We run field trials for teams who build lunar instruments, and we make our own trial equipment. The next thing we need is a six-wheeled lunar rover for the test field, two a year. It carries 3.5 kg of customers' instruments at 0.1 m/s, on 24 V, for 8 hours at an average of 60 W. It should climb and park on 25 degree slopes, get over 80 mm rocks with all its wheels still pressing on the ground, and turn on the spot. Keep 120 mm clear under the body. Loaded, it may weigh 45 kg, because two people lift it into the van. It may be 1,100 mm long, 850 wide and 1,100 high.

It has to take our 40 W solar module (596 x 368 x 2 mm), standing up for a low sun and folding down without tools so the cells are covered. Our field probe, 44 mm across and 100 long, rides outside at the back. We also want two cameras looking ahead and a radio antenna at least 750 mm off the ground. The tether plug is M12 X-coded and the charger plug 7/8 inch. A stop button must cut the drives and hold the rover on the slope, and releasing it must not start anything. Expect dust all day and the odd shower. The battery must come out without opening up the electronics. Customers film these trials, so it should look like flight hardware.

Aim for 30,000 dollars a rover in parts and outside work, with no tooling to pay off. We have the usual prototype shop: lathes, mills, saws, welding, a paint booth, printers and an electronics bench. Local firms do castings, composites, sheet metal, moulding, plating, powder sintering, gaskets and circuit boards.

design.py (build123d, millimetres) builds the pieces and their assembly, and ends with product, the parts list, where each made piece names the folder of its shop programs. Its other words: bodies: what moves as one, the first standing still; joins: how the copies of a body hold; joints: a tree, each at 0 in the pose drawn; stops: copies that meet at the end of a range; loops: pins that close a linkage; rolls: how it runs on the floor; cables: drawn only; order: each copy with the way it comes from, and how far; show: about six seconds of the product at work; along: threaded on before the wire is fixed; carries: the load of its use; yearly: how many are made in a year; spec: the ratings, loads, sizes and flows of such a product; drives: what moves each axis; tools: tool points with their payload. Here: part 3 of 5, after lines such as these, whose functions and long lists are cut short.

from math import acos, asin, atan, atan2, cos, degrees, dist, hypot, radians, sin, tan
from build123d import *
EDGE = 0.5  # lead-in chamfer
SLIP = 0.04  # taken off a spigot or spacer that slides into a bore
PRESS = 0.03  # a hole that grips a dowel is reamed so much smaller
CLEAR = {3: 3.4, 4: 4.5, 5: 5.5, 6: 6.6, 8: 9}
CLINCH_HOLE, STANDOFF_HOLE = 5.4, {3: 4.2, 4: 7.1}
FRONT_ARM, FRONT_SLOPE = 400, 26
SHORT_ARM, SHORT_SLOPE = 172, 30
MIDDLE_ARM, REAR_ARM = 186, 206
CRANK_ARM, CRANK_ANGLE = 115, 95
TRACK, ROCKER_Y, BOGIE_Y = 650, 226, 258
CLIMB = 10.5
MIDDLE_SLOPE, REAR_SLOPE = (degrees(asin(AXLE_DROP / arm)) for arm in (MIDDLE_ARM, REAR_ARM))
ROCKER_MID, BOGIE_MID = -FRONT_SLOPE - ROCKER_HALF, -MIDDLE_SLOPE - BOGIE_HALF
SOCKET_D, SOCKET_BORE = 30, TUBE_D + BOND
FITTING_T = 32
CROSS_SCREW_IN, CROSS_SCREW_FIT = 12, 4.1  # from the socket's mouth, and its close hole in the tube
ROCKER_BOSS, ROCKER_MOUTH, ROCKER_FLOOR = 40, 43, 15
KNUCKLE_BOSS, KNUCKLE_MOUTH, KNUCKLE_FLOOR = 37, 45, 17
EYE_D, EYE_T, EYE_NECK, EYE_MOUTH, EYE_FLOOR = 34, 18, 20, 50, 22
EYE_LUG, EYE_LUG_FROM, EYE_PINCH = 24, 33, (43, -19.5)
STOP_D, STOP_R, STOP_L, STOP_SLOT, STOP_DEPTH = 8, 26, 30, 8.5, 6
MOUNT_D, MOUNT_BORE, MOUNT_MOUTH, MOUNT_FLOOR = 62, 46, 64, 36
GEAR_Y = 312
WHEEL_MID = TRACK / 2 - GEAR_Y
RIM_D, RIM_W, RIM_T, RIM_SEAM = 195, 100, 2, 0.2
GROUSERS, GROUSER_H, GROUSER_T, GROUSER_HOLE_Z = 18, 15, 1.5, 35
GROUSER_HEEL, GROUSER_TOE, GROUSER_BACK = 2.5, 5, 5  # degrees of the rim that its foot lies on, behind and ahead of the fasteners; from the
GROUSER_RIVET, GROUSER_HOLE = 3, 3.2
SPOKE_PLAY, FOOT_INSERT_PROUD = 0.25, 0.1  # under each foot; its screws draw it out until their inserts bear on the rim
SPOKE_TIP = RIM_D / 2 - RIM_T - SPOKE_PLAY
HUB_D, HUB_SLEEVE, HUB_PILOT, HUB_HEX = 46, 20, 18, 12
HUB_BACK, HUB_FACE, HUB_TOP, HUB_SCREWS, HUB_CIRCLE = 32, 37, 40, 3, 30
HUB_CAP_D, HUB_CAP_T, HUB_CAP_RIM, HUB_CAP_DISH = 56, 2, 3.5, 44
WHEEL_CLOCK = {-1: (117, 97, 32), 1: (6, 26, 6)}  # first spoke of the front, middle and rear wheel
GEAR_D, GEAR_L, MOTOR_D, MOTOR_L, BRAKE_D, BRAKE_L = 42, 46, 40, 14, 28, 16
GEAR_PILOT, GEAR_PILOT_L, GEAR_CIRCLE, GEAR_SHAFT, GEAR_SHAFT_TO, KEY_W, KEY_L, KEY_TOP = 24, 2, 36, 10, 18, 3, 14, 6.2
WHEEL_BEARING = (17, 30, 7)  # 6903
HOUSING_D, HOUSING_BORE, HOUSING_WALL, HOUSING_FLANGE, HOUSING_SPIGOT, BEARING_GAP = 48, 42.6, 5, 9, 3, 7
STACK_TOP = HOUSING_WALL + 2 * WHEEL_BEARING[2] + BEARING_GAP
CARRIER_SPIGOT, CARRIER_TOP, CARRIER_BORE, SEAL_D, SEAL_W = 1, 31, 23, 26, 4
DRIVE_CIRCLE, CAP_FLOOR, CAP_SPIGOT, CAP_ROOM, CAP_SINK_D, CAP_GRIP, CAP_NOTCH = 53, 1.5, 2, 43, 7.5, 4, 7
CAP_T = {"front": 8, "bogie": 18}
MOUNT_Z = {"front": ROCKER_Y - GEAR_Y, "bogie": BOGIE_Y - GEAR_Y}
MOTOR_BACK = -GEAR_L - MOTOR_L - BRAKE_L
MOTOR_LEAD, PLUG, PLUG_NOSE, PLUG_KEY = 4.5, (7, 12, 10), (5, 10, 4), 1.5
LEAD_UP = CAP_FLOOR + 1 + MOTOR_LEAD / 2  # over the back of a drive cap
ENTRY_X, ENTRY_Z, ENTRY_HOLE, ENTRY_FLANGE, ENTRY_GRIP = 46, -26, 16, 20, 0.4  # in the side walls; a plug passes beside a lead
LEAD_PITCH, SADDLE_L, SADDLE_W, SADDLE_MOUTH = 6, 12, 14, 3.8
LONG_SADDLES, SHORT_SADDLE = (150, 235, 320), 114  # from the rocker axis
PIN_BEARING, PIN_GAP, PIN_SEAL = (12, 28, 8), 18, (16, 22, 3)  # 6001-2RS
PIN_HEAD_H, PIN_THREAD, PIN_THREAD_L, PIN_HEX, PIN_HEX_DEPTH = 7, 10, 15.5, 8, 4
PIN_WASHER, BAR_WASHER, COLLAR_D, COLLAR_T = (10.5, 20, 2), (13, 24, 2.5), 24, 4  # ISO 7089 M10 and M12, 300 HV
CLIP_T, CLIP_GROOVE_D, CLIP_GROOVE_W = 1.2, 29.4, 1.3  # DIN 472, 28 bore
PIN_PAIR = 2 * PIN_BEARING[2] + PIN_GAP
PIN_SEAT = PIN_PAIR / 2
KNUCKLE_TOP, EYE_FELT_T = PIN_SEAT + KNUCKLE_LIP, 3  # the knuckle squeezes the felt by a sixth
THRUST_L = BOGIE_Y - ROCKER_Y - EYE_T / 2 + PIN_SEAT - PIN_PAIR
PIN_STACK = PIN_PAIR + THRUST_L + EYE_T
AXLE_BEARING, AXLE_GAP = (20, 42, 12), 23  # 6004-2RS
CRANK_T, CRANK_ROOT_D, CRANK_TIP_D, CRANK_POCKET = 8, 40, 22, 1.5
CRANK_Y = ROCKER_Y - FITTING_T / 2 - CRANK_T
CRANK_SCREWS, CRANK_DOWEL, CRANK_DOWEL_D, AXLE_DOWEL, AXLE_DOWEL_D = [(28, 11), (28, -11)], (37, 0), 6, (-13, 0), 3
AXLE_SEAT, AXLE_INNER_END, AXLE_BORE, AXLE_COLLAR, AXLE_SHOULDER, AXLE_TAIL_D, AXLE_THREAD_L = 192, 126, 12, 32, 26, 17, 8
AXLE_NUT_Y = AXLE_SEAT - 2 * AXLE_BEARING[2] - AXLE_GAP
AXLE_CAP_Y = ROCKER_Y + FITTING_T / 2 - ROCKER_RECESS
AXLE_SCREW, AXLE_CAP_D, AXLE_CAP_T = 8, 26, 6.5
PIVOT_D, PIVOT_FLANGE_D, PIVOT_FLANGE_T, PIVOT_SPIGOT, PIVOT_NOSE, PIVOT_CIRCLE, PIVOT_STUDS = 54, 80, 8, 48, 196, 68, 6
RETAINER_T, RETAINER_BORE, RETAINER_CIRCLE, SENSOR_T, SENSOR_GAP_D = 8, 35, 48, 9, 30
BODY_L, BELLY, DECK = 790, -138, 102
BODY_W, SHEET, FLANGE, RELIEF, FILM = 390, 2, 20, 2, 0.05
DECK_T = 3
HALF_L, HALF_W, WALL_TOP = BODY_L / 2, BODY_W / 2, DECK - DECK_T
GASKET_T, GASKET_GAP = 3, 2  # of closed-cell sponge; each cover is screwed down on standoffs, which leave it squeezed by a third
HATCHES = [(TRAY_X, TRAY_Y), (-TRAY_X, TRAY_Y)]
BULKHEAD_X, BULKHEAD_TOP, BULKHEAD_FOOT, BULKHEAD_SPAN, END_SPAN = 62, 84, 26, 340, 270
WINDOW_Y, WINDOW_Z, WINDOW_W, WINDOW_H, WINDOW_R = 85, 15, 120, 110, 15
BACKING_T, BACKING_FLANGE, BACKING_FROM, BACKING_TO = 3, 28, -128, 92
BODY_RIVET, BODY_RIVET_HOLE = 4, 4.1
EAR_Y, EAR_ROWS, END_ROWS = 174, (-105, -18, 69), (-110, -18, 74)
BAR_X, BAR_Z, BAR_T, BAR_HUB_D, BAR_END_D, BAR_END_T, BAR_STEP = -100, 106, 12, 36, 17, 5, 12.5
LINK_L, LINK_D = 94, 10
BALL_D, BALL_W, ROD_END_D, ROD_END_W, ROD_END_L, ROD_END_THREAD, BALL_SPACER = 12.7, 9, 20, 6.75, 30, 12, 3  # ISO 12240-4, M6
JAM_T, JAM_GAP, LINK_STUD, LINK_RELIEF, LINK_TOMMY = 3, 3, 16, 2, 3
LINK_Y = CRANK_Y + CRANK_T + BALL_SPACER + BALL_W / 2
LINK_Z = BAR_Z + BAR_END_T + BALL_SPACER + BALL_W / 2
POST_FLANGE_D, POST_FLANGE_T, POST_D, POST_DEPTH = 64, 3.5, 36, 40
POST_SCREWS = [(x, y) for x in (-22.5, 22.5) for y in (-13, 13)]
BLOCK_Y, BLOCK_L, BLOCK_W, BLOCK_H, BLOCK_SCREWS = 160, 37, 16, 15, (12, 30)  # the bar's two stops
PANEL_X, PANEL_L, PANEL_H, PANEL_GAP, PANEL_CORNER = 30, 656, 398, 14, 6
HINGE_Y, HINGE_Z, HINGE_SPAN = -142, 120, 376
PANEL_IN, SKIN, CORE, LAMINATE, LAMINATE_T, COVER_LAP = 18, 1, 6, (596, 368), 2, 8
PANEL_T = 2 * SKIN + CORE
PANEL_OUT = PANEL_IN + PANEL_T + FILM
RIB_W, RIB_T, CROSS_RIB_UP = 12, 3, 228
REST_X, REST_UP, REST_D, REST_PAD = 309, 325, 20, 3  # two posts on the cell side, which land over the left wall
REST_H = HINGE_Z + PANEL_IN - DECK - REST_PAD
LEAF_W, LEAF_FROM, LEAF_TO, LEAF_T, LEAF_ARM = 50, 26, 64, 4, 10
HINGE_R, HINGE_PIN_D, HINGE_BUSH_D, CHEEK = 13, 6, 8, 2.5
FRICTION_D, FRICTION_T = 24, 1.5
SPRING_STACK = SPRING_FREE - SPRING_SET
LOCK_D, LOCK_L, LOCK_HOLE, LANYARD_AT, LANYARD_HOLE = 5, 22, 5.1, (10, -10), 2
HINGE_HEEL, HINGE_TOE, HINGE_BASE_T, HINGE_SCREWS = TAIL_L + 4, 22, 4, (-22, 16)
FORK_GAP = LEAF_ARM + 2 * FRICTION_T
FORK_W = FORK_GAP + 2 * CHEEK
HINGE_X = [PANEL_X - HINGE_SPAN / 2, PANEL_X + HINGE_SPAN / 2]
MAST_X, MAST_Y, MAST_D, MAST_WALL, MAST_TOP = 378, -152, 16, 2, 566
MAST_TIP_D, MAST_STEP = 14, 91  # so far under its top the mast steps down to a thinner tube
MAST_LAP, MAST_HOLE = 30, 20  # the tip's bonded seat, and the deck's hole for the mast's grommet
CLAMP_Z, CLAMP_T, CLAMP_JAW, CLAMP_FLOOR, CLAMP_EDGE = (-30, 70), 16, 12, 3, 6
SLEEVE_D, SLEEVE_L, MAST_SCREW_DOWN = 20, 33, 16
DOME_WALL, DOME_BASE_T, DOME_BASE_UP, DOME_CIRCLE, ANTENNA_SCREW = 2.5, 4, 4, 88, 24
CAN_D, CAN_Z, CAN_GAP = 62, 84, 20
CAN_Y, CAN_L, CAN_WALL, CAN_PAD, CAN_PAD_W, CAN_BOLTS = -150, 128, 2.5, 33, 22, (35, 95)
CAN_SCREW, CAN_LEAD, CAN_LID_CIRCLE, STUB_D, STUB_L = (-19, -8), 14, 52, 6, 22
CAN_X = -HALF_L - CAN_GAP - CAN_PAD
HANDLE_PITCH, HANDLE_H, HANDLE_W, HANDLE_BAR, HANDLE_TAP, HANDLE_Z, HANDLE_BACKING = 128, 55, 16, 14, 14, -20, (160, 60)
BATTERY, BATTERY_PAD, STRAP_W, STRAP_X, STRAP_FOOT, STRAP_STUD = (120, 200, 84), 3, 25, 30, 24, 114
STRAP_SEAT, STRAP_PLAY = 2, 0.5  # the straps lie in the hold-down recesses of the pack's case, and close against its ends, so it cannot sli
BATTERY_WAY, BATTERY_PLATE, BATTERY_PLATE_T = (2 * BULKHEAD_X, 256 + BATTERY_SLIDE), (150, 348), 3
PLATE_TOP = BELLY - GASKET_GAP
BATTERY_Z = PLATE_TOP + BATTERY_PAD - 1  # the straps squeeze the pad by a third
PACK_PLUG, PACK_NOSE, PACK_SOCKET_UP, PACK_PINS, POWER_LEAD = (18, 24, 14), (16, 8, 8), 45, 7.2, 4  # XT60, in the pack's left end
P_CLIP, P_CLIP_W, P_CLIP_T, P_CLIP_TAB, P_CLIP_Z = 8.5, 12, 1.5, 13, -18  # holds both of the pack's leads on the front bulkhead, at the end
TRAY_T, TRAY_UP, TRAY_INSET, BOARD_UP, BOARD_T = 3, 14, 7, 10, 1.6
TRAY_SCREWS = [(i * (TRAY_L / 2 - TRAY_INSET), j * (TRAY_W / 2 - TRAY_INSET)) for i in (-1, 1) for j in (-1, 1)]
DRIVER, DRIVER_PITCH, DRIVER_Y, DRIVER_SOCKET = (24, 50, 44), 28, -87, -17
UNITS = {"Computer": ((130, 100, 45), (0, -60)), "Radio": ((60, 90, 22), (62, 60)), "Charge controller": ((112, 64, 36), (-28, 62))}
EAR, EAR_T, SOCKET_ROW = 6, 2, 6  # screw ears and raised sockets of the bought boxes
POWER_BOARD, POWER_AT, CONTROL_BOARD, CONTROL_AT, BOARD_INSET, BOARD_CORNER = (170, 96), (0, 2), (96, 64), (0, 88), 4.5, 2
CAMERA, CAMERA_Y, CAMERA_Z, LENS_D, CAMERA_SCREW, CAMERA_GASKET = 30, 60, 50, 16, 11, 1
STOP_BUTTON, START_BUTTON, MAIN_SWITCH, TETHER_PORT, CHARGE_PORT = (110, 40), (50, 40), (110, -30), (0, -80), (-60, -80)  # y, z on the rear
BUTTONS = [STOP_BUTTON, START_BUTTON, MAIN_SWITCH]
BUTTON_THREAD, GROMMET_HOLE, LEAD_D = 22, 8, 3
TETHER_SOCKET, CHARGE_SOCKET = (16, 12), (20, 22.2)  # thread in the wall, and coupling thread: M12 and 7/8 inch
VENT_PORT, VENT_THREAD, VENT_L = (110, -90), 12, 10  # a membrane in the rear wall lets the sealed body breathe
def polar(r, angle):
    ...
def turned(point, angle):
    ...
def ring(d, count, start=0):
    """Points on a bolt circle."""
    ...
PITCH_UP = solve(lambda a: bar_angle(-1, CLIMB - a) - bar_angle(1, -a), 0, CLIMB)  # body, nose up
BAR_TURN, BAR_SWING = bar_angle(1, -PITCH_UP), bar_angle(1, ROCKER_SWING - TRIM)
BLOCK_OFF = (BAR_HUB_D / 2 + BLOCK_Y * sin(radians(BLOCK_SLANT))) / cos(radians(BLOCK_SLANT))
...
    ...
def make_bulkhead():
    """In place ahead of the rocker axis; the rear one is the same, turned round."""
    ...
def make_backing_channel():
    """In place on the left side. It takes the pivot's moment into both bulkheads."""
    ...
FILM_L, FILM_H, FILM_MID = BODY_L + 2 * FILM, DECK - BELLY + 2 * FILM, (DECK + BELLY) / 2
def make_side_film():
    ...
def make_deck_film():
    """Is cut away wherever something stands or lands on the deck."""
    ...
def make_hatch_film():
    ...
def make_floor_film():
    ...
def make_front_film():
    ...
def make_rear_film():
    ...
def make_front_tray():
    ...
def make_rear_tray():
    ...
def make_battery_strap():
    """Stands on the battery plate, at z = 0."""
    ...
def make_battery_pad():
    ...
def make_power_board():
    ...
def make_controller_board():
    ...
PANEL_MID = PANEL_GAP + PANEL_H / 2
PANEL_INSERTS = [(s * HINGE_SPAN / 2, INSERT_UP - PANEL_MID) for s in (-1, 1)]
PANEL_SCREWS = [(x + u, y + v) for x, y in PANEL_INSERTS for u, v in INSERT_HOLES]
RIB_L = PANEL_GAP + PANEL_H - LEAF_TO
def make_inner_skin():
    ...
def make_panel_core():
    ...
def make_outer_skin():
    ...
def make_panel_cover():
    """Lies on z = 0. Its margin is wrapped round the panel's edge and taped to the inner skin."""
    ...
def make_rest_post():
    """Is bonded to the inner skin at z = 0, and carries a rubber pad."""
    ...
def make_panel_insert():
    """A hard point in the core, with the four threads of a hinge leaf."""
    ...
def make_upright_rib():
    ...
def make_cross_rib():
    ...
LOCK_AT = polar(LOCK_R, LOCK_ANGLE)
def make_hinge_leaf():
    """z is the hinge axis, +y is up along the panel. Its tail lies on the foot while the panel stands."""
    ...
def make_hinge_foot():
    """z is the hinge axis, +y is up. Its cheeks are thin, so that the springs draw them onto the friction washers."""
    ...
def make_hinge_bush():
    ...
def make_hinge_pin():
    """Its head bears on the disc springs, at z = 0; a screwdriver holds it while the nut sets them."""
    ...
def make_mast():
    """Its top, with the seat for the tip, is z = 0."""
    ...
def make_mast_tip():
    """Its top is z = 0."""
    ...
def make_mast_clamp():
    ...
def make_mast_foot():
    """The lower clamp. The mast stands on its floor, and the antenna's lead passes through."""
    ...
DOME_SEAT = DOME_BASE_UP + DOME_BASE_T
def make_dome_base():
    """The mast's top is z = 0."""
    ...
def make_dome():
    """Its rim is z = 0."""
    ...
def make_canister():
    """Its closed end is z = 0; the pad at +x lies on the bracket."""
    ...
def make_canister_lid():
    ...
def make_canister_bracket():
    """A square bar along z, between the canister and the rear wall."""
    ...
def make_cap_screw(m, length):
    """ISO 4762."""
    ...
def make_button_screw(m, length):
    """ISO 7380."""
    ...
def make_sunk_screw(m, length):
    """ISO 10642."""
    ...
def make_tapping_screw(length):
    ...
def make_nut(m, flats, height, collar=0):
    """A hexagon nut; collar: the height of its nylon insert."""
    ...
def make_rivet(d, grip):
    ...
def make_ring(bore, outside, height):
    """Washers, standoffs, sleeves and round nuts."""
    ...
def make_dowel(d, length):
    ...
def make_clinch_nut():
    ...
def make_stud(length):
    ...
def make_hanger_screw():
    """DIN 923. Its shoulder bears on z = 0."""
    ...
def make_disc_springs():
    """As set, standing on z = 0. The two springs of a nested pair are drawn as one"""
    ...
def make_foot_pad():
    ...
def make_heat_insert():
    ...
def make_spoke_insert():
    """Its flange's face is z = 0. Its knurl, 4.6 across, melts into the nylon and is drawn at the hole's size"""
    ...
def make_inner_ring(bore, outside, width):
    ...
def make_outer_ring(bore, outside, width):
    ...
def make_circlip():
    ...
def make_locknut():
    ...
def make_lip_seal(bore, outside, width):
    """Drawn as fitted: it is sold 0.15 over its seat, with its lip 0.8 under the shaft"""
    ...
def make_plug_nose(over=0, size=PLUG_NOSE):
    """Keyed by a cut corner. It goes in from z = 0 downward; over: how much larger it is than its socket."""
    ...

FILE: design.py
def make_plug(length=PLUG[0]):
    """The moulded end of a motor lead. An angled one is longer, and its lead leaves at +x."""
    with BuildPart() as plug:
        with Locations(((length - PLUG[0]) / 2, 0)):
            Box(length, *PLUG[1:], align=UP)
        fillet(plug.edges().filter_by(Axis.Z), 1.5)
        add(make_plug_nose(PRESS))
    return plug.part


def make_gearmotor():
    """Gearhead, flat motor with its encoder, and brake. The mounting face is z = 0; the lead's socket is in the middle of its back."""
    motor = -GEAR_L - MOTOR_L
    with BuildPart() as case:
        revolve(profile((0, -10), (8.05, -10), (8.05, -4), (GEAR_SHAFT / 2 + 0.05, -4), (GEAR_SHAFT / 2 + 0.05, GEAR_PILOT_L), ((GEAR_PILOT - SLIP) / 2, GEAR_PILOT_L, 0.3), ((GEAR_PILOT - SLIP) / 2, 0), (GEAR_D / 2, 0, EDGE),
                        (GEAR_D / 2, -GEAR_L, EDGE), (MOTOR_D / 2, -GEAR_L), (MOTOR_D / 2, motor, 1), (BRAKE_D / 2, motor), (BRAKE_D / 2, MOTOR_BACK, 1), (0, MOTOR_BACK)), Axis.Z)
        with Locations(*GEAR_HOLES):
            Cylinder(1.5, 11, align=DOWN, mode=Mode.SUBTRACT)
        with Locations(Pos(0, 0, MOTOR_BACK) * Rot(180, 0, 0)):
            add(make_plug_nose(), mode=Mode.SUBTRACT)
    return case.part


def make_gearmotor_output():
    with BuildPart() as output:
        revolve(profile((0, -9.95), (8, -9.95), (8, -4.05), (GEAR_SHAFT / 2 - 0.005, -4.05), (GEAR_SHAFT / 2 - 0.005, GEAR_SHAFT_TO, EDGE), (0, GEAR_SHAFT_TO)), Axis.Z)
        with Locations((0, 0, GEAR_SHAFT_TO - EDGE - KEY_L)):
            Box(KEY_TOP, KEY_W - 0.02, KEY_L, align=(Align.MIN, Align.CENTER, Align.MIN))
    return output.part


def make_angle_sensor():
    with BuildPart() as sensor:
        add(make_spacer(SENSOR_GAP_D + 1, PIVOT_D, SENSOR_T))
        with Locations(*RETAINER_HOLES):
            Hole(CLEAR[3] / 2)
    return sensor.part


def make_rod_end():
    """Its shank points to +x, from the ball's centre."""
    with BuildPart() as end:
        Cylinder(ROD_END_D / 2, ROD_END_W)
        with Locations(Rot(0, 90, 0)):
            add(Solid.revolve(profile((0, 7), (3.3, 7), (5, 14), (5, ROD_END_L - 5), (6.5, ROD_END_L - 5), (6.5, ROD_END_L), (3, ROD_END_L), (3, ROD_END_L - ROD_END_THREAD), (0, ROD_END_L - ROD_END_THREAD)).face(), 360, Axis.Z))
        Sphere(BALL_D / 2 + 0.05, mode=Mode.SUBTRACT)
    return end.part


def make_rod_end_ball():
    with BuildPart() as ball:
        Sphere(BALL_D / 2)
        Box(BALL_D + 1, BALL_D + 1, BALL_W, mode=Mode.INTERSECT)
        Hole(3)
    return ball.part


def make_lock_pin():
    """Its knob bears on z = 0. The spring ball in its tip, beyond the fork, is left out"""
    with BuildPart() as pin:
        revolve(profile((0, 9), (4.5, 9, 1), (4.5, 6), (3, 4), (4.5, 0), (LOCK_D / 2, 0), (LOCK_D / 2, -LOCK_L, 0.8), (0, -LOCK_L)), Axis.Z)
    return pin.part


def make_box(size, fins=0):
    """A bought box with two screw ears, and a row of sockets on top."""
    length, width, height = size
    with BuildPart() as box:
        with BuildSketch():
            RectangleRounded(length, width, 3)
        extrude(amount=height)
        with BuildSketch():
            RectangleRounded(20, width + 4 * EAR, 3)
            with Locations(*ears(size)):
                Circle(CLEAR[3] / 2, mode=Mode.SUBTRACT)
        extrude(amount=EAR_T)
        with Locations((0, 0, height)):
            Box(max(length, width) - 6, 14, SOCKET_ROW, align=UP, rotation=(0, 0, 90 if width > length else 0))
            if fins:
                with GridLocations(length / (fins + 1), width / 2 + 6, fins, 2):
                    Box(2, width / 2 - 16, SOCKET_ROW, align=UP)
    return box.part


MOTOR_SOCKET = Pos(0, DRIVER_SOCKET, DRIVER[2] + SOCKET_ROW) * Rot(0, 0, 90)


def make_motor_driver():
    with BuildPart() as driver:
        add(make_box(DRIVER))
        with Locations(MOTOR_SOCKET):
            add(make_plug_nose(), mode=Mode.SUBTRACT)
    return driver.part


PACK_SOCKET = Pos(0, BATTERY[1] / 2, PACK_SOCKET_UP) * Rot(-90, 0, 0)
PACK_PLUG_TOP = PACK_PLUG[1] - PACK_NOSE[1] / 2 - 2


def make_battery():
    with BuildPart() as battery:
        with BuildSketch():
            RectangleRounded(*BATTERY[:2], 6)
        extrude(amount=BATTERY[2])
        chamfer(battery.edges().group_by(Axis.Z)[-1], 5)
        with Locations((-STRAP_X, 0, BATTERY[2]), (STRAP_X, 0, BATTERY[2])):
            Box(STRAP_W + 2 * STRAP_PLAY, BATTERY[1], 2 * STRAP_SEAT, mode=Mode.SUBTRACT)
        with Locations(PACK_SOCKET):
            add(make_plug_nose(size=PACK_NOSE), mode=Mode.SUBTRACT)
    return battery.part


def make_battery_plug():
    """An angled plug; both leads leave it at -y."""
    with BuildPart() as plug:
        with Locations((0, -PACK_PLUG_TOP)):
            Box(*PACK_PLUG, align=(Align.CENTER, Align.MIN, Align.MIN))
        fillet(plug.edges().filter_by(Axis.Z), 1.5)
        add(make_plug_nose(PRESS, PACK_NOSE))
    return plug.part


P_CLIP_OUT = P_CLIP / 2 + P_CLIP_T


def make_p_clip():
    """Its tab lies on z = 0, and the leads pass through it along x."""
    with BuildPart() as clip:
        with BuildSketch(Plane.YZ):
            Rectangle(P_CLIP_TAB + P_CLIP_W / 2, P_CLIP_T, align=(Align.MIN, Align.MIN))
            with Locations((0, P_CLIP_OUT)):
                Circle(P_CLIP_OUT)
                Circle(P_CLIP / 2, mode=Mode.SUBTRACT)
        extrude(amount=P_CLIP_W / 2, both=True)
        with Locations((0, P_CLIP_TAB)):
            Hole(CLEAR[4] / 2)
    return clip.part


def make_camera():
    """Its front face is z = 0."""
    with BuildPart() as camera:
        Box(CAMERA, CAMERA, CAMERA, align=DOWN)
        revolve(profile((0, 0), (LENS_D / 2, 0), (LENS_D / 2, 6, EDGE), (LENS_D / 2 - 2, 6), (LENS_D / 2 - 3, 4), (0, 5)), Axis.Z)
        with Locations(*[(k * CAMERA_SCREW, k * CAMERA_SCREW) for k in (-1, 1)]):
            Cylinder(1.5, 6, align=DOWN, mode=Mode.SUBTRACT)
    return camera.part


def make_handle():
    """Its feet stand on z = 0, with a blind thread in each."""
    outer, inner, under = (HANDLE_PITCH + HANDLE_W) / 2, (HANDLE_PITCH - HANDLE_W) / 2, HANDLE_H - HANDLE_BAR
    with BuildPart() as handle:
        extrude(outline((-outer, 0), (-inner, 0), (-inner, under, 8), (inner, under, 8), (inner, 0), (outer, 0), (outer, HANDLE_H, 16), (-outer, HANDLE_H, 16), plane=Plane.XZ), HANDLE_W / 2, both=True)
        with Locations((-HANDLE_PITCH / 2, 0), (HANDLE_PITCH / 2, 0)):
            Cylinder(3, HANDLE_TAP, align=UP, mode=Mode.SUBTRACT)
    return handle.part


def make_panel_switch(*knob):
    """A switch for a 22 mm hole; the wall's outer face is z = 0."""
    with BuildPart() as switch:
        revolve(profile((0, -42), (10, -42, 1), (10, -12), (BUTTON_THREAD / 2, -12), (BUTTON_THREAD / 2, 0), (15, 0), (15, 4, 1), *knob), Axis.Z)
    return switch.part


def make_stop_button():
    return make_panel_switch((9, 4), (9, 12), (20, 12), (20, 19, 2), (10, 23), (0, 24))


def make_start_button():
    """The button lies below its collar."""
    return make_panel_switch((13, 4), (13, 10, 1), (11, 10), (11, 8), (0, 8))


def make_main_switch():
    with BuildPart() as switch:
        add(make_panel_switch((11, 4), (11, 9, 1), (0, 9)))
        Box(6, 22, 20, align=UP)
    return switch.part


def make_wall_socket(thread, coupling):
    r, flange = coupling / 2, max(thread, coupling) / 2 + 3
    with BuildPart() as socket:
        revolve(profile((0, -14), (thread / 2, -14, 0.7), (thread / 2, 0), (flange, 0), (flange, 3, EDGE), (r, 3), (r, 13, EDGE), (r - 1.5, 13), (r - 1.5, 6), (0, 6)), Axis.Z)
    return socket.part


def make_vent():
    """Its membrane lies under its cap; the wall's outer face is z = 0."""
    r = VENT_THREAD / 2
    with BuildPart() as vent:
        revolve(profile((r - 2.5, -VENT_L), (r, -VENT_L, 0.7), (r, 0), (r + 2.5, 0), (r + 2.5, 6, 1.5), (0, 6), (0, 3), (r - 2.5, 3)), Axis.Z)
    return vent.part


def make_tether_plug():
    with BuildPart() as plug:
        revolve(profile((0, 13), (6, 13), (6, 4), (8, 4, EDGE), (8, 16, EDGE), (6.5, 16), (6.5, 32), (4, 42), (0, 42)), Axis.Z)
    return plug.part


def make_dust_cap():
    r = CHARGE_SOCKET[1] / 2
    with BuildPart() as cap:
        revolve(profile((0, 13), (r, 13), (r, 4), (r + 2, 4, EDGE), (r + 2, 16, 1), (0, 16)), Axis.Z)
    return cap.part


def make_grommet(hole, bore):
    """The deck's underside is z = 0. It grips its lead, or the mast."""
    r = hole / 2
    with BuildPart() as grommet:
        revolve(profile((bore / 2, -1.5), (r + 1.2, -1.5, 1), (r + 1.2, 0), (r, 0), (r, DECK_T), (r + 2.5, DECK_T), (r + 2.5, DECK_T + 2.5, 1.5), (bore / 2, DECK_T + 2.5)), Axis.Z)
    return grommet.part


def make_wall_grommet(leads):
    """Grips one or two motor leads in the side wall, whose outer face is z = 0. It is slit to go round them; the slit closes in the hole."""
    r, wall = (ENTRY_HOLE + ENTRY_GRIP) / 2, SHEET + BACKING_T
    with BuildPart() as grommet:
        revolve(profile((0, -wall - 2), (ENTRY_FLANGE / 2, -wall - 2, 1), (ENTRY_FLANGE / 2, -wall), (r, -wall), (r, 0), (r + 1, 0), (r + 1, 1.5, 1), (0, 1.5)), Axis.Z)
        with GridLocations(LEAD_PITCH, 0, leads, 1):
            Hole(MOTOR_LEAD / 2)
    return grommet.part


def make_cap_grommet(t):
    """Fills the notch of a drive cap so deep, and grips the lead. It is slit to go round it; the mount's face presses the slit shut."""
    inner, outer = CAP_ROOM / 2 - 0.6, MOUNT_D / 2
    half = [(inner - 1.5, 5), (inner, 5), (inner, CAP_NOTCH / 2), (outer, CAP_NOTCH / 2), (outer, 5), (outer + 1.5, 5)]
    with BuildPart() as grommet:
        extrude(outline(*half, *[(x, -y) for x, y in half[::-1]]), CAP_FLOOR - t)
        with Locations(Pos(outer, 0, LEAD_UP - t) * Rot(0, 90, 0)):
            Hole(MOTOR_LEAD / 2)
    return grommet.part


def make_window_edging():
    """A U strip round a bulkhead's window; the sheet lies on z = 0."""
    with BuildPart() as edging:
        for z, t, out in ((-1, 1, 4), (0, SHEET, 0), (SHEET, 1, 4)):
            with BuildSketch(Plane.XY.offset(z)):
                RectangleRounded(WINDOW_W + 2 * out, WINDOW_H + 2 * out, WINDOW_R + out)
                RectangleRounded(WINDOW_W - 3, WINDOW_H - 3, WINDOW_R - 1.5, mode=Mode.SUBTRACT)
            extrude(amount=t)
    return edging.part


def make_antenna():
    with BuildPart() as antenna:
        revolve(profile((0, 0), (32, 0), (32, 20, 4), (16, 20), (16, 78, 6), (0, 78)), Axis.Z)
        with Locations(*ring(2 * ANTENNA_SCREW, 2)):
            Cylinder(1.5, 8, align=UP, mode=Mode.SUBTRACT)
    return antenna.part


def make_instrument():
    """Its end face is z = 0."""
    with BuildPart() as instrument:
        revolve(profile((0, 0), (22, 0, EDGE), (22, -100, 1), (0, -100)), Axis.Z)
        Cylinder(2.5, 8, align=DOWN, mode=Mode.SUBTRACT)
        with Locations(CAN_SCREW):
            Cylinder(1.5, 7, align=DOWN, mode=Mode.SUBTRACT)
    return instrument.part


def make_probe():
    with BuildPart() as probe:
        revolve(profile((0, STUB_L), (STUB_D / 2, STUB_L, 1), (STUB_D / 2, 4), (5, 4, EDGE), (5, 0), (2.5, 0), (2.5, -9, EDGE), (0, -9)), Axis.Z)
    return probe.part


def make_solar_laminate():
    with BuildPart() as laminate:
        add(make_sheet(*LAMINATE, LAMINATE_T, [], corner=4))
    return laminate.part



def on_side(frame, side, y, angle=0, at=(0, 0)):
    """A frame whose z points outward on that side (-1 right, 1 left) and whose x lies at an angle above +x."""
    x, z = polar(1, angle)
    return frame * Location(Plane((at[0], side * y, at[1]), x_dir=(x, 0, z), z_dir=(0, side, 0)))


def point(frame, *p):
    return (frame * Pos(*p)).position


def way(frame, *p):
    return point(frame, *p) - frame.position


SIDES = (-1, 1)

FLIP, TURN = Rot(180, 0, 0), {-1: Rot(0, 0, 180), 1: Location()}
FRONT_AXLE, BOGIE_PIVOT = polar(FRONT_ARM, -FRONT_SLOPE), polar(SHORT_ARM, 180 + SHORT_SLOPE)
TIP_R = hypot(RIM_D / 2 + GROUSER_H, GROUSER_BACK)
ROLL = Rot(-degrees(atan((BOGIE_PIVOT[1] - turned(BOGIE_PIVOT, CLIMB)[1]) / TRACK)), 0, 0)
LEVEL = Pos(0, 0, -point(ROLL, 0, (TRACK + RIM_W) / 2, FRONT_AXLE[1] - TIP_R).Z) * ROLL
BODY = LEVEL * Rot(0, -PITCH_UP, 0)
TILT = {-1: CLIMB, 1: 0}
ROCKER = {s: LEVEL * Rot(0, -TILT[s], 0) for s in SIDES}
BOGIE = {s: LEVEL * Pos(turned(BOGIE_PIVOT, TILT[s])[0], 0, turned(BOGIE_PIVOT, TILT[s])[1]) for s in SIDES}

# Right front, middle and rear wheel, then the left ones: carrier, side, axle, way back to the pivot, spoke angle, plane of the tube
AXLES = [(frame, s, polar(arm, slope), slope + 180, clock, plane) for s in SIDES for (frame, arm, slope, plane), clock in zip(
    ((ROCKER[s], FRONT_ARM, -FRONT_SLOPE, "front"), (BOGIE[s], MIDDLE_ARM, -MIDDLE_SLOPE, "bogie"), (BOGIE[s], REAR_ARM, 180 + REAR_SLOPE, "bogie")), WHEEL_CLOCK[s])]
DRIVES = [on_side(frame, s, GEAR_Y, back, at) for frame, s, at, back, clock, plane in AXLES]
WHEELS = [on_side(frame, s, GEAR_Y, clock, at) for frame, s, at, back, clock, plane in AXLES]
MOUNTS = [drive * Pos(0, 0, MOUNT_Z[axle[5]]) for drive, axle in zip(DRIVES, AXLES)]
CAPS = [mount * Pos(0, 0, -FITTING_T / 2) for mount in MOUNTS]
MOTOR_PLUGS = [drive * Pos(0, 0, MOTOR_BACK) * FLIP for drive in DRIVES]
TREADS = [[wheel * Rot(0, 0, 360 * k / GROUSERS) * Pos(0, 0, WHEEL_MID) for k in range(GROUSERS)] for wheel in WHEELS]
TREAD_HOLES, INSERT_SEATS = ([Pos(r, 0, s * GROUSER_HOLE_Z) * Rot(0, 90, 0) for s in SIDES] for r in (RIM_D / 2 + GROUSER_T, SPOKE_TIP + FOOT_INSERT_PROUD))

PIVOTS = [on_side(BODY, s, 0) for s in SIDES]
SPINDLES = [on_side(ROCKER[s], s, 0, ROCKER_MID) for s in SIDES]
CRANKS = [on_side(ROCKER[s], -1, -s * (CRANK_Y + CRANK_T / 2), CRANK_ANGLE) for s in SIDES]
EYES = [on_side(ROCKER[s], -1, -s * ROCKER_Y, SHORT_SLOPE, BOGIE_PIVOT) for s in SIDES]
KNUCKLES = [on_side(BOGIE[s], s, BOGIE_Y, BOGIE_MID) for s in SIDES]
LONG = [on_side(ROCKER[s], s, ROCKER_Y, -FRONT_SLOPE) for s in SIDES]
SHORT = [on_side(ROCKER[s], s, ROCKER_Y, SHORT_SLOPE, BOGIE_PIVOT) for s in SIDES]
MIDDLE = [on_side(BOGIE[s], s, BOGIE_Y, -MIDDLE_SLOPE) for s in SIDES]
REAR = [on_side(BOGIE[s], s, BOGIE_Y, 180 + REAR_SLOPE) for s in SIDES]
SOCKETS = [[(LONG[k], ROCKER_MOUTH), (on_side(ROCKER[s], s, ROCKER_Y, 180 + SHORT_SLOPE), ROCKER_MOUTH), (EYES[k], EYE_MOUTH), (MOUNTS[3 * k], MOUNT_MOUTH),
            (MIDDLE[k], KNUCKLE_MOUTH), (REAR[k], KNUCKLE_MOUTH), (MOUNTS[3 * k + 1], MOUNT_MOUTH), (MOUNTS[3 * k + 2], MOUNT_MOUTH)] for k, s in enumerate(SIDES)]
CROSS_SCREWS = [frame * Pos(mouth - CROSS_SCREW_IN, 0, SOCKET_D / 2) for side in SOCKETS for frame, mouth in side]
SADDLES = [[*[LONG[k] * Pos(r, 0) for r in LONG_SADDLES], SHORT[k] * Pos(SHORT_ARM - SHORT_SADDLE, 0)] for k in range(2)]
REAR_ENTRIES, FRONT_ENTRIES = ([on_side(BODY, s, HALF_W, slope, at) for s in SIDES] for at, slope in zip(ENTRIES, (SHORT_SLOPE, -FRONT_SLOPE)))

POST = BODY * Pos(BAR_X, 0, DECK)
BAR = BODY * Pos(BAR_X, 0, BAR_Z) * Rot(0, 0, BAR_TURN)
PINS = [*[k * Pos(0, 0, PIN_SEAT) for k in KNUCKLES], BAR * Pos(0, 0, BAR_T)]  # under each pin's head
SEATS = [*PINS[:2], POST * Pos(0, 0, POST_SEAT)]  # over each pair of bearings
PIN_SEALS = [*[k * Pos(0, 0, KNUCKLE_TOP - PIN_SEAL[2]) for k in KNUCKLES], POST * Pos(0, 0, POST_FLANGE_T - PIN_SEAL[2])]
CRANK_BALLS = [on_side(ROCKER[s], s, LINK_Y, 0, polar(CRANK_ARM, CRANK_ANGLE)) for s in SIDES]
BAR_BALLS = [BAR * Pos(0, s * LINK_Y, LINK_Z - BAR_Z) for s in SIDES]


def link_frame(a, b):
    along = (b.position - a.position).normalized()
    return Location(Plane(a.position, x_dir=along, z_dir=along.cross(way(a, 0, 0, 1)).cross(along)))


LINKS = [link_frame(a, b) for a, b in zip(CRANK_BALLS, BAR_BALLS)]
LINK_RODS = [link * Pos(LINK_L / 2, 0, 0) * Rot(0, 90, 0) for link in LINKS]
BLOCKS = [BODY * Pos(BAR_X + BLOCK_OFF, s * BLOCK_Y, DECK + BLOCK_H / 2) * turn for s, turn in ((-1, Rot(0, 0, 180)), (1, Rot(0, 180, 0)))]

PANEL = BODY * Pos(PANEL_X, HINGE_Y, HINGE_Z) * Rot(90, 0, 0)
BOARD = PANEL * Pos(0, PANEL_MID, PANEL_IN)
RESTS = [PANEL * Pos(s * REST_X, REST_UP, PANEL_IN) * FLIP for s in SIDES]
HINGES = [BODY * Location(Plane((x, HINGE_Y, HINGE_Z), x_dir=(0, 1, 0), z_dir=(1, 0, 0))) for x in HINGE_X]
HINGE_PINS = [HINGES[0] * FLIP, HINGES[1]]  # both heads point away from the differential
LOCKS = [HINGES[0] * Pos(*LOCK_AT, -FORK_W / 2) * FLIP, HINGES[1] * Pos(*LOCK_AT, FORK_W / 2)]
LOCK_FREE = LOCK_L - CHEEK + 1  # drawn out so far, a lock pin is clear of the leaf
MAST = BODY * Pos(MAST_X, MAST_Y, MAST_TOP)
CLAMPS = [BODY * Pos(MAST_X, MAST_Y, z) for z in CLAMP_Z]
CAN = on_side(BODY, -1, -CAN_Y, 0, (CAN_X, CAN_Z))
FRONT_WALL, REAR_WALL = (BODY * TURN[s] * Location(Plane.YZ.offset(HALF_L)) for s in (1, -1))
FRONT_TRAY, REAR_TRAY = (BODY * Pos(x, y, BELLY + TRAY_UP + TRAY_T) for x, y in HATCHES)
POWER, CONTROL = (FRONT_TRAY * Pos(*at, BOARD_UP - TRAY_T) for at in (POWER_AT, CONTROL_AT))
DRIVER_PLUGS = [FRONT_TRAY * Pos(x, y) * MOTOR_SOCKET for x, y in DRIVERS]
SWITCHES = [REAR_WALL * Pos(y, z) for y, z in from_behind(BUTTONS)]
TETHER_AT, CHARGE_AT, VENT_AT = (REAR_WALL * Pos(y, z) for y, z in from_behind([TETHER_PORT, CHARGE_PORT, VENT_PORT]))
CLINCH_NUTS = [BODY * Pos(x, y, WALL_TOP - SHEET) * FLIP for x, y in DECK_SCREWS + POST_NUTS] + [BODY * Pos(x, y, WALL_TOP) * FLIP for x, y in DECK_NUTS]
COVERS = [BODY * Pos(x, y, DECK + GASKET_GAP) for x, y in HATCHES]
PLATE, PACK = BODY * Pos(0, 0, PLATE_TOP), BODY * Pos(0, 0, BATTERY_Z)
LEAD_CLIP = BODY * Location(Plane((BULKHEAD_X, 0, P_CLIP_Z), x_dir=(0, -1, 0), z_dir=(-1, 0, 0)))
WINDOWS = [BODY * TURN[e] * Location(Plane.YZ.offset(BULKHEAD_X)) * Pos(s * WINDOW_Y, WINDOW_Z) for e in (1, -1) for s in SIDES]
RIVETS = ([BODY * Pos(x, y, BELLY) * FLIP for x, y in FLOOR_RIVETS] + [wall * Pos(y, z) for wall in (FRONT_WALL, REAR_WALL) for y, z in END_RIVETS])
EAR_RIVETS = [BODY * TURN[e] * Pos(BULKHEAD_X + SHEET, s * EAR_Y, z) * Rot(0, 90, 0) for e in (1, -1) for s in SIDES for z in EAR_ROWS]


if __name__ == "__main__":
    button_m3x6, button_m3x8, button_m3x10, button_m4x8, button_m4x10, button_m4x16 = (make_button_screw(*size) for size in ((3, 6), (3, 8), (3, 10), (4, 8), (4, 10), (4, 16)))
    tapping, grouser, tread_rivet, body_rivet = make_tapping_screw(9.5), make_grouser(), make_rivet(GROUSER_RIVET, RIM_T + GROUSER_T), make_rivet(BODY_RIVET, 2 * SHEET)
    nut_m5, nut_m6, clinch_nut = make_nut(5, 8, 4.7, 1.5), make_nut(6, 10, 5.2, 1.8), make_clinch_nut()

    def put(piece, places):
        return [place * piece for place in places]

    def on_bogies(places):
        return places[1:3] + places[4:]

    assembly = Compound(children=[
        BODY * Pos(0, 0, BELLY) * make_floor(),  # Floor-1
        *put(make_side_plate(), [BODY * TURN[s] for s in SIDES]),  # Side plate
        *put(make_backing_channel(), [BODY * TURN[s] for s in SIDES]),  # Backing channel
        *put(make_bulkhead(), [BODY * TURN[s] for s in (1, -1)]),  # Bulkhead
        BODY * make_front_plate(),  # Front plate-1
        BODY * TURN[-1] * make_rear_plate(),  # Rear plate-1
        BODY * Pos(0, 0, WALL_TOP) * make_deck(),  # Deck-1
        *put(make_ring(4, STANDOFF_HOLE[4], DECK_T + GASKET_GAP), [BODY * Pos(x, y, WALL_TOP) for x, y in HATCH_POSTS]),  # Hatch standoff
        *put(make_hatch(), COVERS),  # Hatch
        *put(make_hatch_gasket(), [p * Pos(0, 0, -GASKET_T) for p in COVERS]),  # Hatch gasket
        *put(make_hatch_film(), [p * Pos(0, 0, SHEET) for p in COVERS]),  # Hatch film
        *put(button_m4x8, [p * Pos(x, y, SHEET) for p in COVERS for x, y in HATCH_SCREWS]),  # Hatch screw
        *put(make_window_edging(), WINDOWS),  # Window edging
        *put(body_rivet, RIVETS),  # Body rivet
        *put(make_rivet(BODY_RIVET, SHEET + BACKING_T), EAR_RIVETS),  # Bulkhead rivet
        *put(clinch_nut, CLINCH_NUTS),  # Clinch nut
        *put(button_m4x8, [BODY * Pos(x, y, DECK) for x, y in DECK_SCREWS]),  # Deck screw
        *put(button_m4x8, [BODY * Pos(x, y, DECK) for x, y in PAYLOAD_NUTS]),  # Payload screw
        *put(make_side_film(), [BODY * TURN[s] * on_side(Location(), -1, HALF_W) for s in (1, -1)]),  # Side film
        BODY * Pos(0, 0, DECK) * make_deck_film(),  # Deck film-1
        BODY * Pos(0, 0, BELLY - FILM) * make_floor_film(),  # Floor film-1
        FRONT_WALL * Pos(0, FILM_MID) * make_front_film(),  # Front film-1
        REAR_WALL * Pos(0, FILM_MID) * make_rear_film(),  # Rear film-1
        *put(make_handle(), [wall * Pos(0, HANDLE_Z) for wall in (FRONT_WALL, REAR_WALL)]),  # Handle
        *put(make_handle_backing(), [wall * Pos(0, HANDLE_Z, -SHEET - BACKING_T) for wall in (FRONT_WALL, REAR_WALL)]),  # Handle backing
        *put(make_button_screw(6, 16), [wall * Pos(y, z, -SHEET - BACKING_T) * FLIP for wall in (FRONT_WALL, REAR_WALL) for y, z in HANDLE_SCREWS]),  # Handle screw

        *put(make_stud(20), [p * Pos(x, y, HALF_W) * FLIP for p in PIVOTS for x, y in PIVOT_HOLES]),  # Pivot stud
        *put(nut_m5, [p * Pos(x, y, PIVOT_FACE - PIVOT_FLANGE_T) * FLIP for p in PIVOTS for x, y in PIVOT_HOLES]),  # Pivot nut
        *put(make_pivot_housing(), PIVOTS),  # Pivot housing
        *put(make_inner_ring(*AXLE_BEARING), [p * Pos(0, 0, y) for p in PIVOTS for y in (AXLE_SEAT - AXLE_BEARING[2], AXLE_NUT_Y)]),  # Rocker bearing inner ring
        *put(make_outer_ring(*AXLE_BEARING), [p * Pos(0, 0, y) for p in PIVOTS for y in (AXLE_SEAT - AXLE_BEARING[2], AXLE_NUT_Y)]),  # Rocker bearing outer ring
        *put(make_axle_spacer(), [p * Pos(0, 0, AXLE_NUT_Y + AXLE_BEARING[2]) for p in PIVOTS]),  # Axle spacer
        *put(make_pivot_spacer(), [p * Pos(0, 0, AXLE_NUT_Y + AXLE_BEARING[2]) for p in PIVOTS]),  # Pivot spacer
        *put(make_rocker_axle(), SPINDLES),  # Rocker axle
        *put(make_locknut(), [p * Pos(0, 0, AXLE_NUT_Y) * FLIP for p in SPINDLES]),  # Axle locknut
        *put(make_bearing_retainer(), [p * Pos(0, 0, AXLE_NUT_Y - RETAINER_T) for p in PIVOTS]),  # Bearing retainer
        *put(make_angle_sensor(), [p * Pos(0, 0, AXLE_NUT_Y - RETAINER_T - SENSOR_T) for p in PIVOTS]),  # Rocker encoder
        *put(make_ring(AXLE_TAIL_D + SLIP, SENSOR_GAP_D, SENSOR_T), [p * Pos(0, 0, AXLE_NUT_Y - RETAINER_T - SENSOR_T) for p in SPINDLES]),  # Rocker encoder rotor
        *put(make_cap_screw(3, 25), [p * Pos(x, y, AXLE_NUT_Y - RETAINER_T - SENSOR_T) * FLIP for p in PIVOTS for x, y in RETAINER_HOLES]),  # Retainer screw
        *put(make_dust_ring(), [p * Pos(0, 0, PIVOT_NOSE) for p in PIVOTS]),  # Dust ring
        *put(make_dowel(AXLE_DOWEL_D, 10), [p * Pos(*AXLE_DOWEL, CRANK_Y - 5) for p in SPINDLES]),  # Axle dowel
        *put(make_axle_cap(), [p * Pos(0, 0, AXLE_CAP_Y) for p in SPINDLES]),  # Axle cap
        *put(make_sunk_screw(AXLE_SCREW, 16), [p * Pos(0, 0, AXLE_CAP_Y + AXLE_CAP_T) for p in SPINDLES]),  # Axle screw

        *put(make_rocker_fitting(), [p * Pos(0, 0, ROCKER_Y) for p in SPINDLES]),  # Rocker fitting
        *put(make_crank(), CRANKS),  # Crank
        *put(make_button_screw(5, 16), [p * Pos(x, y, CRANK_Y) * FLIP for p in SPINDLES for x, y in CRANK_SCREWS]),  # Crank screw
        *put(make_dowel(CRANK_DOWEL_D, 16), [p * Pos(*CRANK_DOWEL, CRANK_Y + 1) for p in SPINDLES]),  # Crank dowel
        *put(make_long_rocker_tube(), [p * Pos(ROCKER_FLOOR, 0) for p in LONG]),  # Long rocker tube
        *put(make_short_rocker_tube(), [p * Pos(EYE_FLOOR, 0) for p in SHORT]),  # Short rocker tube
        *put(make_bogie_eye(), EYES),  # Bogie eye
        *put(button_m4x16, [p * Pos(*EYE_PINCH, -EYE_T / 2) * FLIP for p in EYES]),  # Pinch screw
        *put(make_dowel(STOP_D, STOP_L), [on_side(ROCKER[s], s, ROCKER_Y - EYE_T / 2, BOGIE_MID, BOGIE_PIVOT) * Pos(STOP_R, 0) for s in SIDES]),  # Bogie stop pin
        *put(make_bogie_knuckle(), KNUCKLES),  # Bogie knuckle
        *put(make_middle_bogie_tube(), [p * Pos(KNUCKLE_FLOOR, 0) for p in MIDDLE]),  # Middle bogie tube
        *put(make_rear_bogie_tube(), [p * Pos(KNUCKLE_FLOOR, 0) for p in REAR]),  # Rear bogie tube
        *put(make_sunk_screw(4, 30), CROSS_SCREWS),  # Cross screw
        *put(make_lead_saddle(), SADDLES[0] + SADDLES[1]),  # Lead saddle
        *put(make_wall_grommet(1), FRONT_ENTRIES),  # Wall grommet
        *put(make_wall_grommet(2), REAR_ENTRIES),  # Twin wall grommet
        *put(make_pivot_pin(), PINS),  # Pivot pin
        *put(make_inner_ring(*PIN_BEARING), [p * Pos(0, 0, -z) for p in SEATS for z in (PIN_BEARING[2], PIN_PAIR)]),  # Pin bearing inner ring
        *put(make_outer_ring(*PIN_BEARING), [p * Pos(0, 0, -z) for p in SEATS for z in (PIN_BEARING[2], PIN_PAIR)]),  # Pin bearing outer ring
        *put(make_pin_spacer(), [p * Pos(0, 0, PIN_BEARING[2] - PIN_PAIR) for p in SEATS]),  # Pin spacer
        *put(make_seat_spacer(), [p * Pos(0, 0, PIN_BEARING[2] - PIN_PAIR) for p in SEATS]),  # Seat spacer
        *put(make_thrust_collar(), [p * Pos(0, 0, -PIN_PAIR - THRUST_L) for p in SEATS[:2]]),  # Thrust collar
        *put(make_thrust_spacer(), [SEATS[2] * Pos(0, 0, z) for z in (-PIN_PAIR - THRUST_L, 0)]),  # Thrust spacer
        *put(make_lip_seal(*PIN_SEAL), PIN_SEALS),  # Pin seal
        *put(make_bogie_dust_ring(), [p * Pos(0, 0, -PIN_PAIR - THRUST_L) for p in SEATS[:2]]),  # Bogie dust ring
        *put(make_circlip(), [p * Pos(0, 0, -PIN_PAIR - CLIP_T) for p in SEATS]),  # Circlip
        *put(make_ring(*PIN_WASHER), [p * Pos(0, 0, -PIN_STACK) * FLIP for p in PINS]),  # Pin washer
        *put(make_nut(PIN_THREAD, 16, 8.4, 3), [p * Pos(0, 0, -PIN_STACK - PIN_WASHER[2]) * FLIP for p in PINS]),  # Pin nut

        POST * make_differential_housing(),  # Differential housing-1
        *put(make_sunk_screw(4, 12), [POST * Pos(x, y, POST_FLANGE_T) for x, y in POST_SCREWS]),  # Differential screw
        BAR * make_differential_bar(),  # Differential bar-1
        *put(make_ring(*BAR_WASHER), [BAR * Pos(0, 0, z) for z in (0, BAR_T - BAR_WASHER[2])]),  # Bar washer
        *put(make_stop_block(), BLOCKS),  # Stop block
        *put(make_button_screw(4, 20), [BODY * Pos(x, y, DECK + BLOCK_H) for x, y in BLOCK_NUTS]),  # Stop screw
        *put(make_link_rod(), LINK_RODS),  # Link rod
        *put(make_nut(6, 10, JAM_T), [p * turn * Pos(0, 0, LINK_BODY / 2 + JAM_GAP) for p in LINK_RODS for turn in (FLIP, Location())]),  # Jam nut
        *put(make_rod_end(), [p * at for p in LINKS for at in (Location(), Pos(LINK_L, 0) * Rot(90, 0, 180))]),  # Rod end
        *put(make_rod_end_ball(), [p for pair in zip(CRANK_BALLS, BAR_BALLS) for p in pair]),  # Rod end ball
        *put(make_ball_spacer(), [p * Pos(0, 0, -BALL_W / 2 - BALL_SPACER) for pair in zip(CRANK_BALLS, BAR_BALLS) for p in pair]),  # Ball spacer
        *put(make_button_screw(6, 20), [p * Pos(0, 0, BALL_W / 2) for p in CRANK_BALLS]),  # Crank pin screw
        *put(make_button_screw(6, 25), [p * Pos(0, 0, BALL_W / 2) for p in BAR_BALLS]),  # Bar end screw
        *put(nut_m6, [p * Pos(0, 0, BAR_Z - LINK_Z) * FLIP for p in BAR_BALLS]),  # Bar end nut

        *put(make_drive_mount(), MOUNTS),  # Drive mount
        *put(make_front_drive_housing(), DRIVES[::3]),  # Front drive housing
        *put(make_drive_housing(), on_bogies(DRIVES)),  # Drive housing
        *put(make_gearmotor(), DRIVES),  # Gearmotor
        *put(make_gearmotor_output(), WHEELS),  # Gearmotor output
        *put(make_wheel_shaft(), WHEELS),  # Wheel shaft
        *put(make_inner_ring(*WHEEL_BEARING), [p * Pos(0, 0, z) for p in DRIVES for z in (HOUSING_WALL, STACK_TOP - WHEEL_BEARING[2])]),  # Wheel bearing inner ring
        *put(make_outer_ring(*WHEEL_BEARING), [p * Pos(0, 0, z) for p in DRIVES for z in (HOUSING_WALL, STACK_TOP - WHEEL_BEARING[2])]),  # Wheel bearing outer ring
        *put(make_shaft_spacer(), [p * Pos(0, 0, HOUSING_WALL + WHEEL_BEARING[2]) for p in DRIVES]),  # Shaft spacer
        *put(make_housing_spacer(), [p * Pos(0, 0, HOUSING_WALL + WHEEL_BEARING[2]) for p in DRIVES]),  # Housing spacer
        *put(make_seal_carrier(), DRIVES),  # Seal carrier
        *put(make_lip_seal(HUB_SLEEVE, SEAL_D, SEAL_W), [p * Pos(0, 0, STACK_TOP) for p in DRIVES]),  # Shaft seal
        *put(make_sunk_screw(3, 40), [p * Pos(x, y, CARRIER_TOP) for p in DRIVES for x, y in GEAR_HOLES]),  # Motor screw
        *put(make_plug(), MOTOR_PLUGS[::3]),  # Front motor plug
        *put(make_plug(PLUG[1]), on_bogies(MOTOR_PLUGS)),  # Motor plug
        *put(make_front_drive_cap(), CAPS[::3]),  # Front drive cap
        *put(make_drive_cap(), on_bogies(CAPS)),  # Drive cap
        *put(make_cap_grommet(CAP_T["front"]), CAPS[::3]),  # Front cap grommet
        *put(make_cap_grommet(CAP_T["bogie"]), on_bogies(CAPS)),  # Cap grommet
        *put(make_cap_screw(4, 45), [p * Pos(x, y, -CAP_GRIP) * FLIP for p in CAPS for x, y in DRIVE_HOLES]),  # Drive screw

        *put(make_hub(), WHEELS),  # Hub
        *put(make_spoke_set(), WHEELS),  # Spoke set
        *put(make_rim(), [p * Pos(0, 0, WHEEL_MID) for p in WHEELS]),  # Rim
        *put(grouser, [p * Rot(0, 0, -GROUSER_HEEL) for wheel in TREADS for p in wheel]),  # Grouser
        *put(make_spoke_insert(), [p * seat for wheel in TREADS for p in wheel[::2] for seat in INSERT_SEATS]),  # Spoke insert
        *put(button_m3x10, [p * hole for wheel in TREADS for p in wheel[::2] for hole in TREAD_HOLES]),  # Spoke screw
        *put(tread_rivet, [p * hole for wheel in TREADS for p in wheel[1::2] for hole in TREAD_HOLES]),  # Grouser rivet
        *put(make_hub_cap(), [p * Pos(0, 0, HUB_TOP) for p in WHEELS]),  # Hub cap
        *put(make_cap_screw(4, 10), [p * Pos(x, y, HUB_TOP + HUB_CAP_T) for p in WHEELS for x, y in HUB_HOLES]),  # Hub screw
        *put(make_button_screw(5, 12), [p * Pos(0, 0, HUB_TOP + HUB_CAP_T) for p in WHEELS]),  # Wheel screw

        BOARD * make_inner_skin(),  # Inner skin-1
        BOARD * Pos(0, 0, SKIN) * make_panel_core(),  # Panel core-1
        *put(make_panel_insert(), [BOARD * Pos(x, y, SKIN) for x, y in PANEL_INSERTS]),  # Panel insert
        BOARD * Pos(0, 0, SKIN + CORE) * make_outer_skin(),  # Outer skin-1
        BOARD * Pos(0, 0, PANEL_T) * make_panel_cover(),  # Panel cover-1
        BOARD * Pos(0, 5, -LAMINATE_T) * make_solar_laminate(),  # Solar laminate-1
        *put(make_rest_post(), RESTS),  # Rest post
        *put(make_foot_pad(), [p * Pos(0, 0, REST_H) * FLIP for p in RESTS]),  # Rest pad
        *put(make_upright_rib(), [PANEL * Pos(s * HINGE_SPAN / 2, LEAF_TO + RIB_L / 2, PANEL_OUT + RIB_T / 2) * Rot(0, 0, 90) for s in SIDES]),  # Upright rib
        PANEL * Pos(0, CROSS_RIB_UP, PANEL_OUT + RIB_T / 2) * make_cross_rib(),  # Cross rib-1
        *put(make_hinge_leaf(), HINGES),  # Hinge leaf
        *put(button_m4x10, [PANEL * Pos(x, y + PANEL_MID, PANEL_OUT + LEAF_T) for x, y in PANEL_SCREWS]),  # Leaf screw
        *put(make_hinge_bush(), [p * Pos(0, 0, 0.1 - LEAF_ARM / 2) for p in HINGES]),  # Hinge bush
        *put(make_hinge_foot(), HINGES),  # Hinge foot
        *put(make_sunk_screw(4, 10), [BODY * Pos(x, y, DECK + HINGE_BASE_T) for x, y in HINGE_NUTS]),  # Foot screw
        *put(make_ring(6.4, FRICTION_D, FRICTION_T), [p * Pos(0, 0, z) for p in HINGES for z in (LEAF_ARM / 2, -FORK_GAP / 2)]),  # Friction washer
        *put(make_disc_springs(), [p * Pos(0, 0, FORK_W / 2) for p in HINGE_PINS]),  # Disc spring stack
        *put(make_hinge_pin(), [p * Pos(0, 0, FORK_W / 2 + SPRING_STACK) for p in HINGE_PINS]),  # Hinge pin
        *put(nut_m6, [p * Pos(0, 0, -FORK_W / 2) * FLIP for p in HINGE_PINS]),  # Hinge nut
        *put(make_lock_pin(), LOCKS),  # Lock pin

        MAST * Pos(0, 0, -MAST_STEP) * make_mast(),  # Mast-1

        MAST * make_mast_tip(),  # Mast tip-1
        BODY * Pos(MAST_X, MAST_Y, WALL_TOP) * make_grommet(MAST_HOLE, MAST_D),  # Mast grommet-1
        CLAMPS[0] * make_mast_foot(),  # Mast foot-1
        CLAMPS[1] * make_mast_clamp(),  # Mast clamp-1
        *put(button_m4x10, [FRONT_WALL * Pos(y, z) for y, z in CLAMP_SCREWS]),  # Clamp screw
        *put(make_button_screw(4, 30), [FRONT_WALL * Pos(y, z) for y, z in PINCH_SCREWS]),  # Mast pinch screw
        MAST * make_dome_base(),  # Dome base-1
        MAST * Pos(0, SLEEVE_D / 2, -MAST_SCREW_DOWN) * Rot(-90, 0, 0) * tapping,  # Sleeve screw-1
        MAST * Pos(0, 0, DOME_SEAT) * make_antenna(),  # Antenna-1
        *put(button_m3x10, [MAST * Pos(x, y, DOME_BASE_UP) * FLIP for x, y in ring(2 * ANTENNA_SCREW, 2)]),  # Antenna screw
        MAST * Pos(0, 0, DOME_BASE_UP) * make_dome(),  # Dome-1
        *put(make_tapping_screw(13), [MAST * Pos(x, y, DOME_BASE_UP) * FLIP for x, y in ring(DOME_CIRCLE, 3)]),  # Dome screw

        CAN * make_canister(),  # Canister-1
        *put(make_heat_insert(), [CAN * Pos(CAN_PAD, 0, -b) * Rot(0, 90, 0) for b in CAN_BOLTS]),  # Canister insert
        CAN * Pos(0, 0, -CAN_WALL) * make_instrument(),  # Instrument-1
        CAN * make_probe(),  # Probe-1
        CAN * Pos(*CAN_SCREW) * button_m3x8,  # Instrument screw-1
        CAN * Pos(0, 0, -CAN_L) * make_canister_lid(),  # Canister lid-1
        *put(tapping, [CAN * Pos(x, y, -CAN_L - 3) * FLIP for x, y in ring(CAN_LID_CIRCLE, 3)]),  # Lid screw
        CAN * Pos(CAN_PAD + CAN_GAP / 2, 0, -sum(CAN_BOLTS) / 2) * make_canister_bracket(),  # Canister bracket-1
        *put(make_button_screw(4, 30), [REAR_WALL * Pos(y, z, -SHEET) * FLIP for y, z in from_behind(CAN_SCREWS)]),  # Canister screw

        PLATE * Pos(0, 0, -BATTERY_PLATE_T) * make_battery_plate(),  # Battery plate-1
        BODY * Pos(*BELLY_MID, BELLY - GASKET_T) * make_belly_gasket(),  # Belly gasket-1
        *put(make_ring(4, STANDOFF_HOLE[4], SHEET + GASKET_GAP), [BODY * Pos(x, y, BELLY + SHEET) * FLIP for x, y in BELLY_SCREWS]),  # Belly standoff
        *put(button_m4x8, [PLATE * Pos(x, y, -BATTERY_PLATE_T) * FLIP for x, y in BELLY_SCREWS]),  # Belly screw
        *put(make_hanger_screw(), [BODY * Pos(x, y, BELLY) * FLIP for x, y in HANGERS]),  # Hanger screw
        *put(make_nut(5, 8, 4.7), [BODY * Pos(x, y, BELLY + SHEET) for x, y in HANGERS]),  # Hanger nut
        PLATE * make_battery_pad(),  # Battery pad-1
        PACK * make_battery(),  # Battery-1
        PACK * PACK_SOCKET * make_battery_plug(),  # Battery plug-1
        *put(make_battery_strap(), [PLATE * Pos(s * STRAP_X, 0) for s in SIDES]),  # Battery strap
        *put(make_stud(12), [PLATE * Pos(x, y, -BATTERY_PLATE_T) for x, y in STRAP_STUDS]),  # Strap stud
        *put(nut_m5, [PLATE * Pos(x, y, SHEET) for x, y in STRAP_STUDS]),  # Strap nut
        LEAD_CLIP * make_p_clip(),  # Lead clip-1
        LEAD_CLIP * Pos(0, P_CLIP_TAB, P_CLIP_T) * button_m4x10,  # Clip screw-1
        LEAD_CLIP * Pos(0, P_CLIP_TAB, -SHEET) * FLIP * make_nut(4, 7, 3.2, 1.8),  # Clip nut-1
        *put(make_ring(4, STANDOFF_HOLE[4], TRAY_UP), [BODY * Pos(x, y, BELLY) for x, y in TRAY_FEET]),  # Tray standoff
        FRONT_TRAY * Pos(0, 0, -TRAY_T) * make_front_tray(),  # Front tray-1
        REAR_TRAY * Pos(0, 0, -TRAY_T) * make_rear_tray(),  # Rear tray-1
        *put(button_m4x10, [tray * Pos(x, y) for tray in (FRONT_TRAY, REAR_TRAY) for x, y in TRAY_SCREWS]),  # Tray screw
        *put(make_ring(3, STANDOFF_HOLE[3], BOARD_UP), [FRONT_TRAY * Pos(x, y, -TRAY_T) for x, y in BOARD_POSTS]),  # Board standoff
        POWER * make_power_board(),  # Power board-1
        CONTROL * make_controller_board(),  # Controller board-1
        *put(button_m3x6, [FRONT_TRAY * Pos(x, y, BOARD_UP - TRAY_T + BOARD_T) for x, y in BOARD_POSTS]),  # Board screw
        *put(make_motor_driver(), [FRONT_TRAY * Pos(x, y) for x, y in DRIVERS]),  # Motor driver
        *put(make_plug(), DRIVER_PLUGS),  # Driver plug
        REAR_TRAY * Pos(*UNITS["Computer"][1]) * make_box(UNITS["Computer"][0], 11),  # Computer-1
        REAR_TRAY * Pos(*UNITS["Radio"][1]) * make_box(UNITS["Radio"][0]),  # Radio-1
        REAR_TRAY * Pos(*UNITS["Charge controller"][1]) * make_box(UNITS["Charge controller"][0]),  # Charge controller-1
        *put(button_m3x6, [FRONT_TRAY * Pos(x, y, EAR_T) for x, y in DRIVER_SCREWS] + [REAR_TRAY * Pos(x, y, EAR_T) for x, y in UNIT_SCREWS]),  # Unit screw
        *put(make_camera_gasket(), [FRONT_WALL * Pos(y, z, -SHEET - CAMERA_GASKET) for y, z in CAMERAS]),  # Camera gasket
        *put(make_camera(), [FRONT_WALL * Pos(y, z, -SHEET - CAMERA_GASKET) for y, z in CAMERAS]),  # Camera
        *put(button_m3x8, [FRONT_WALL * Pos(y, z) for y, z in CAMERA_SCREWS]),  # Camera screw
        SWITCHES[0] * make_stop_button(),  # Stop button-1
        SWITCHES[1] * make_start_button(),  # Start button-1
        SWITCHES[2] * make_main_switch(),  # Main switch-1
        *put(make_ring(BUTTON_THREAD, 29, 6), [p * Pos(0, 0, -SHEET) * FLIP for p in SWITCHES]),  # Switch nut
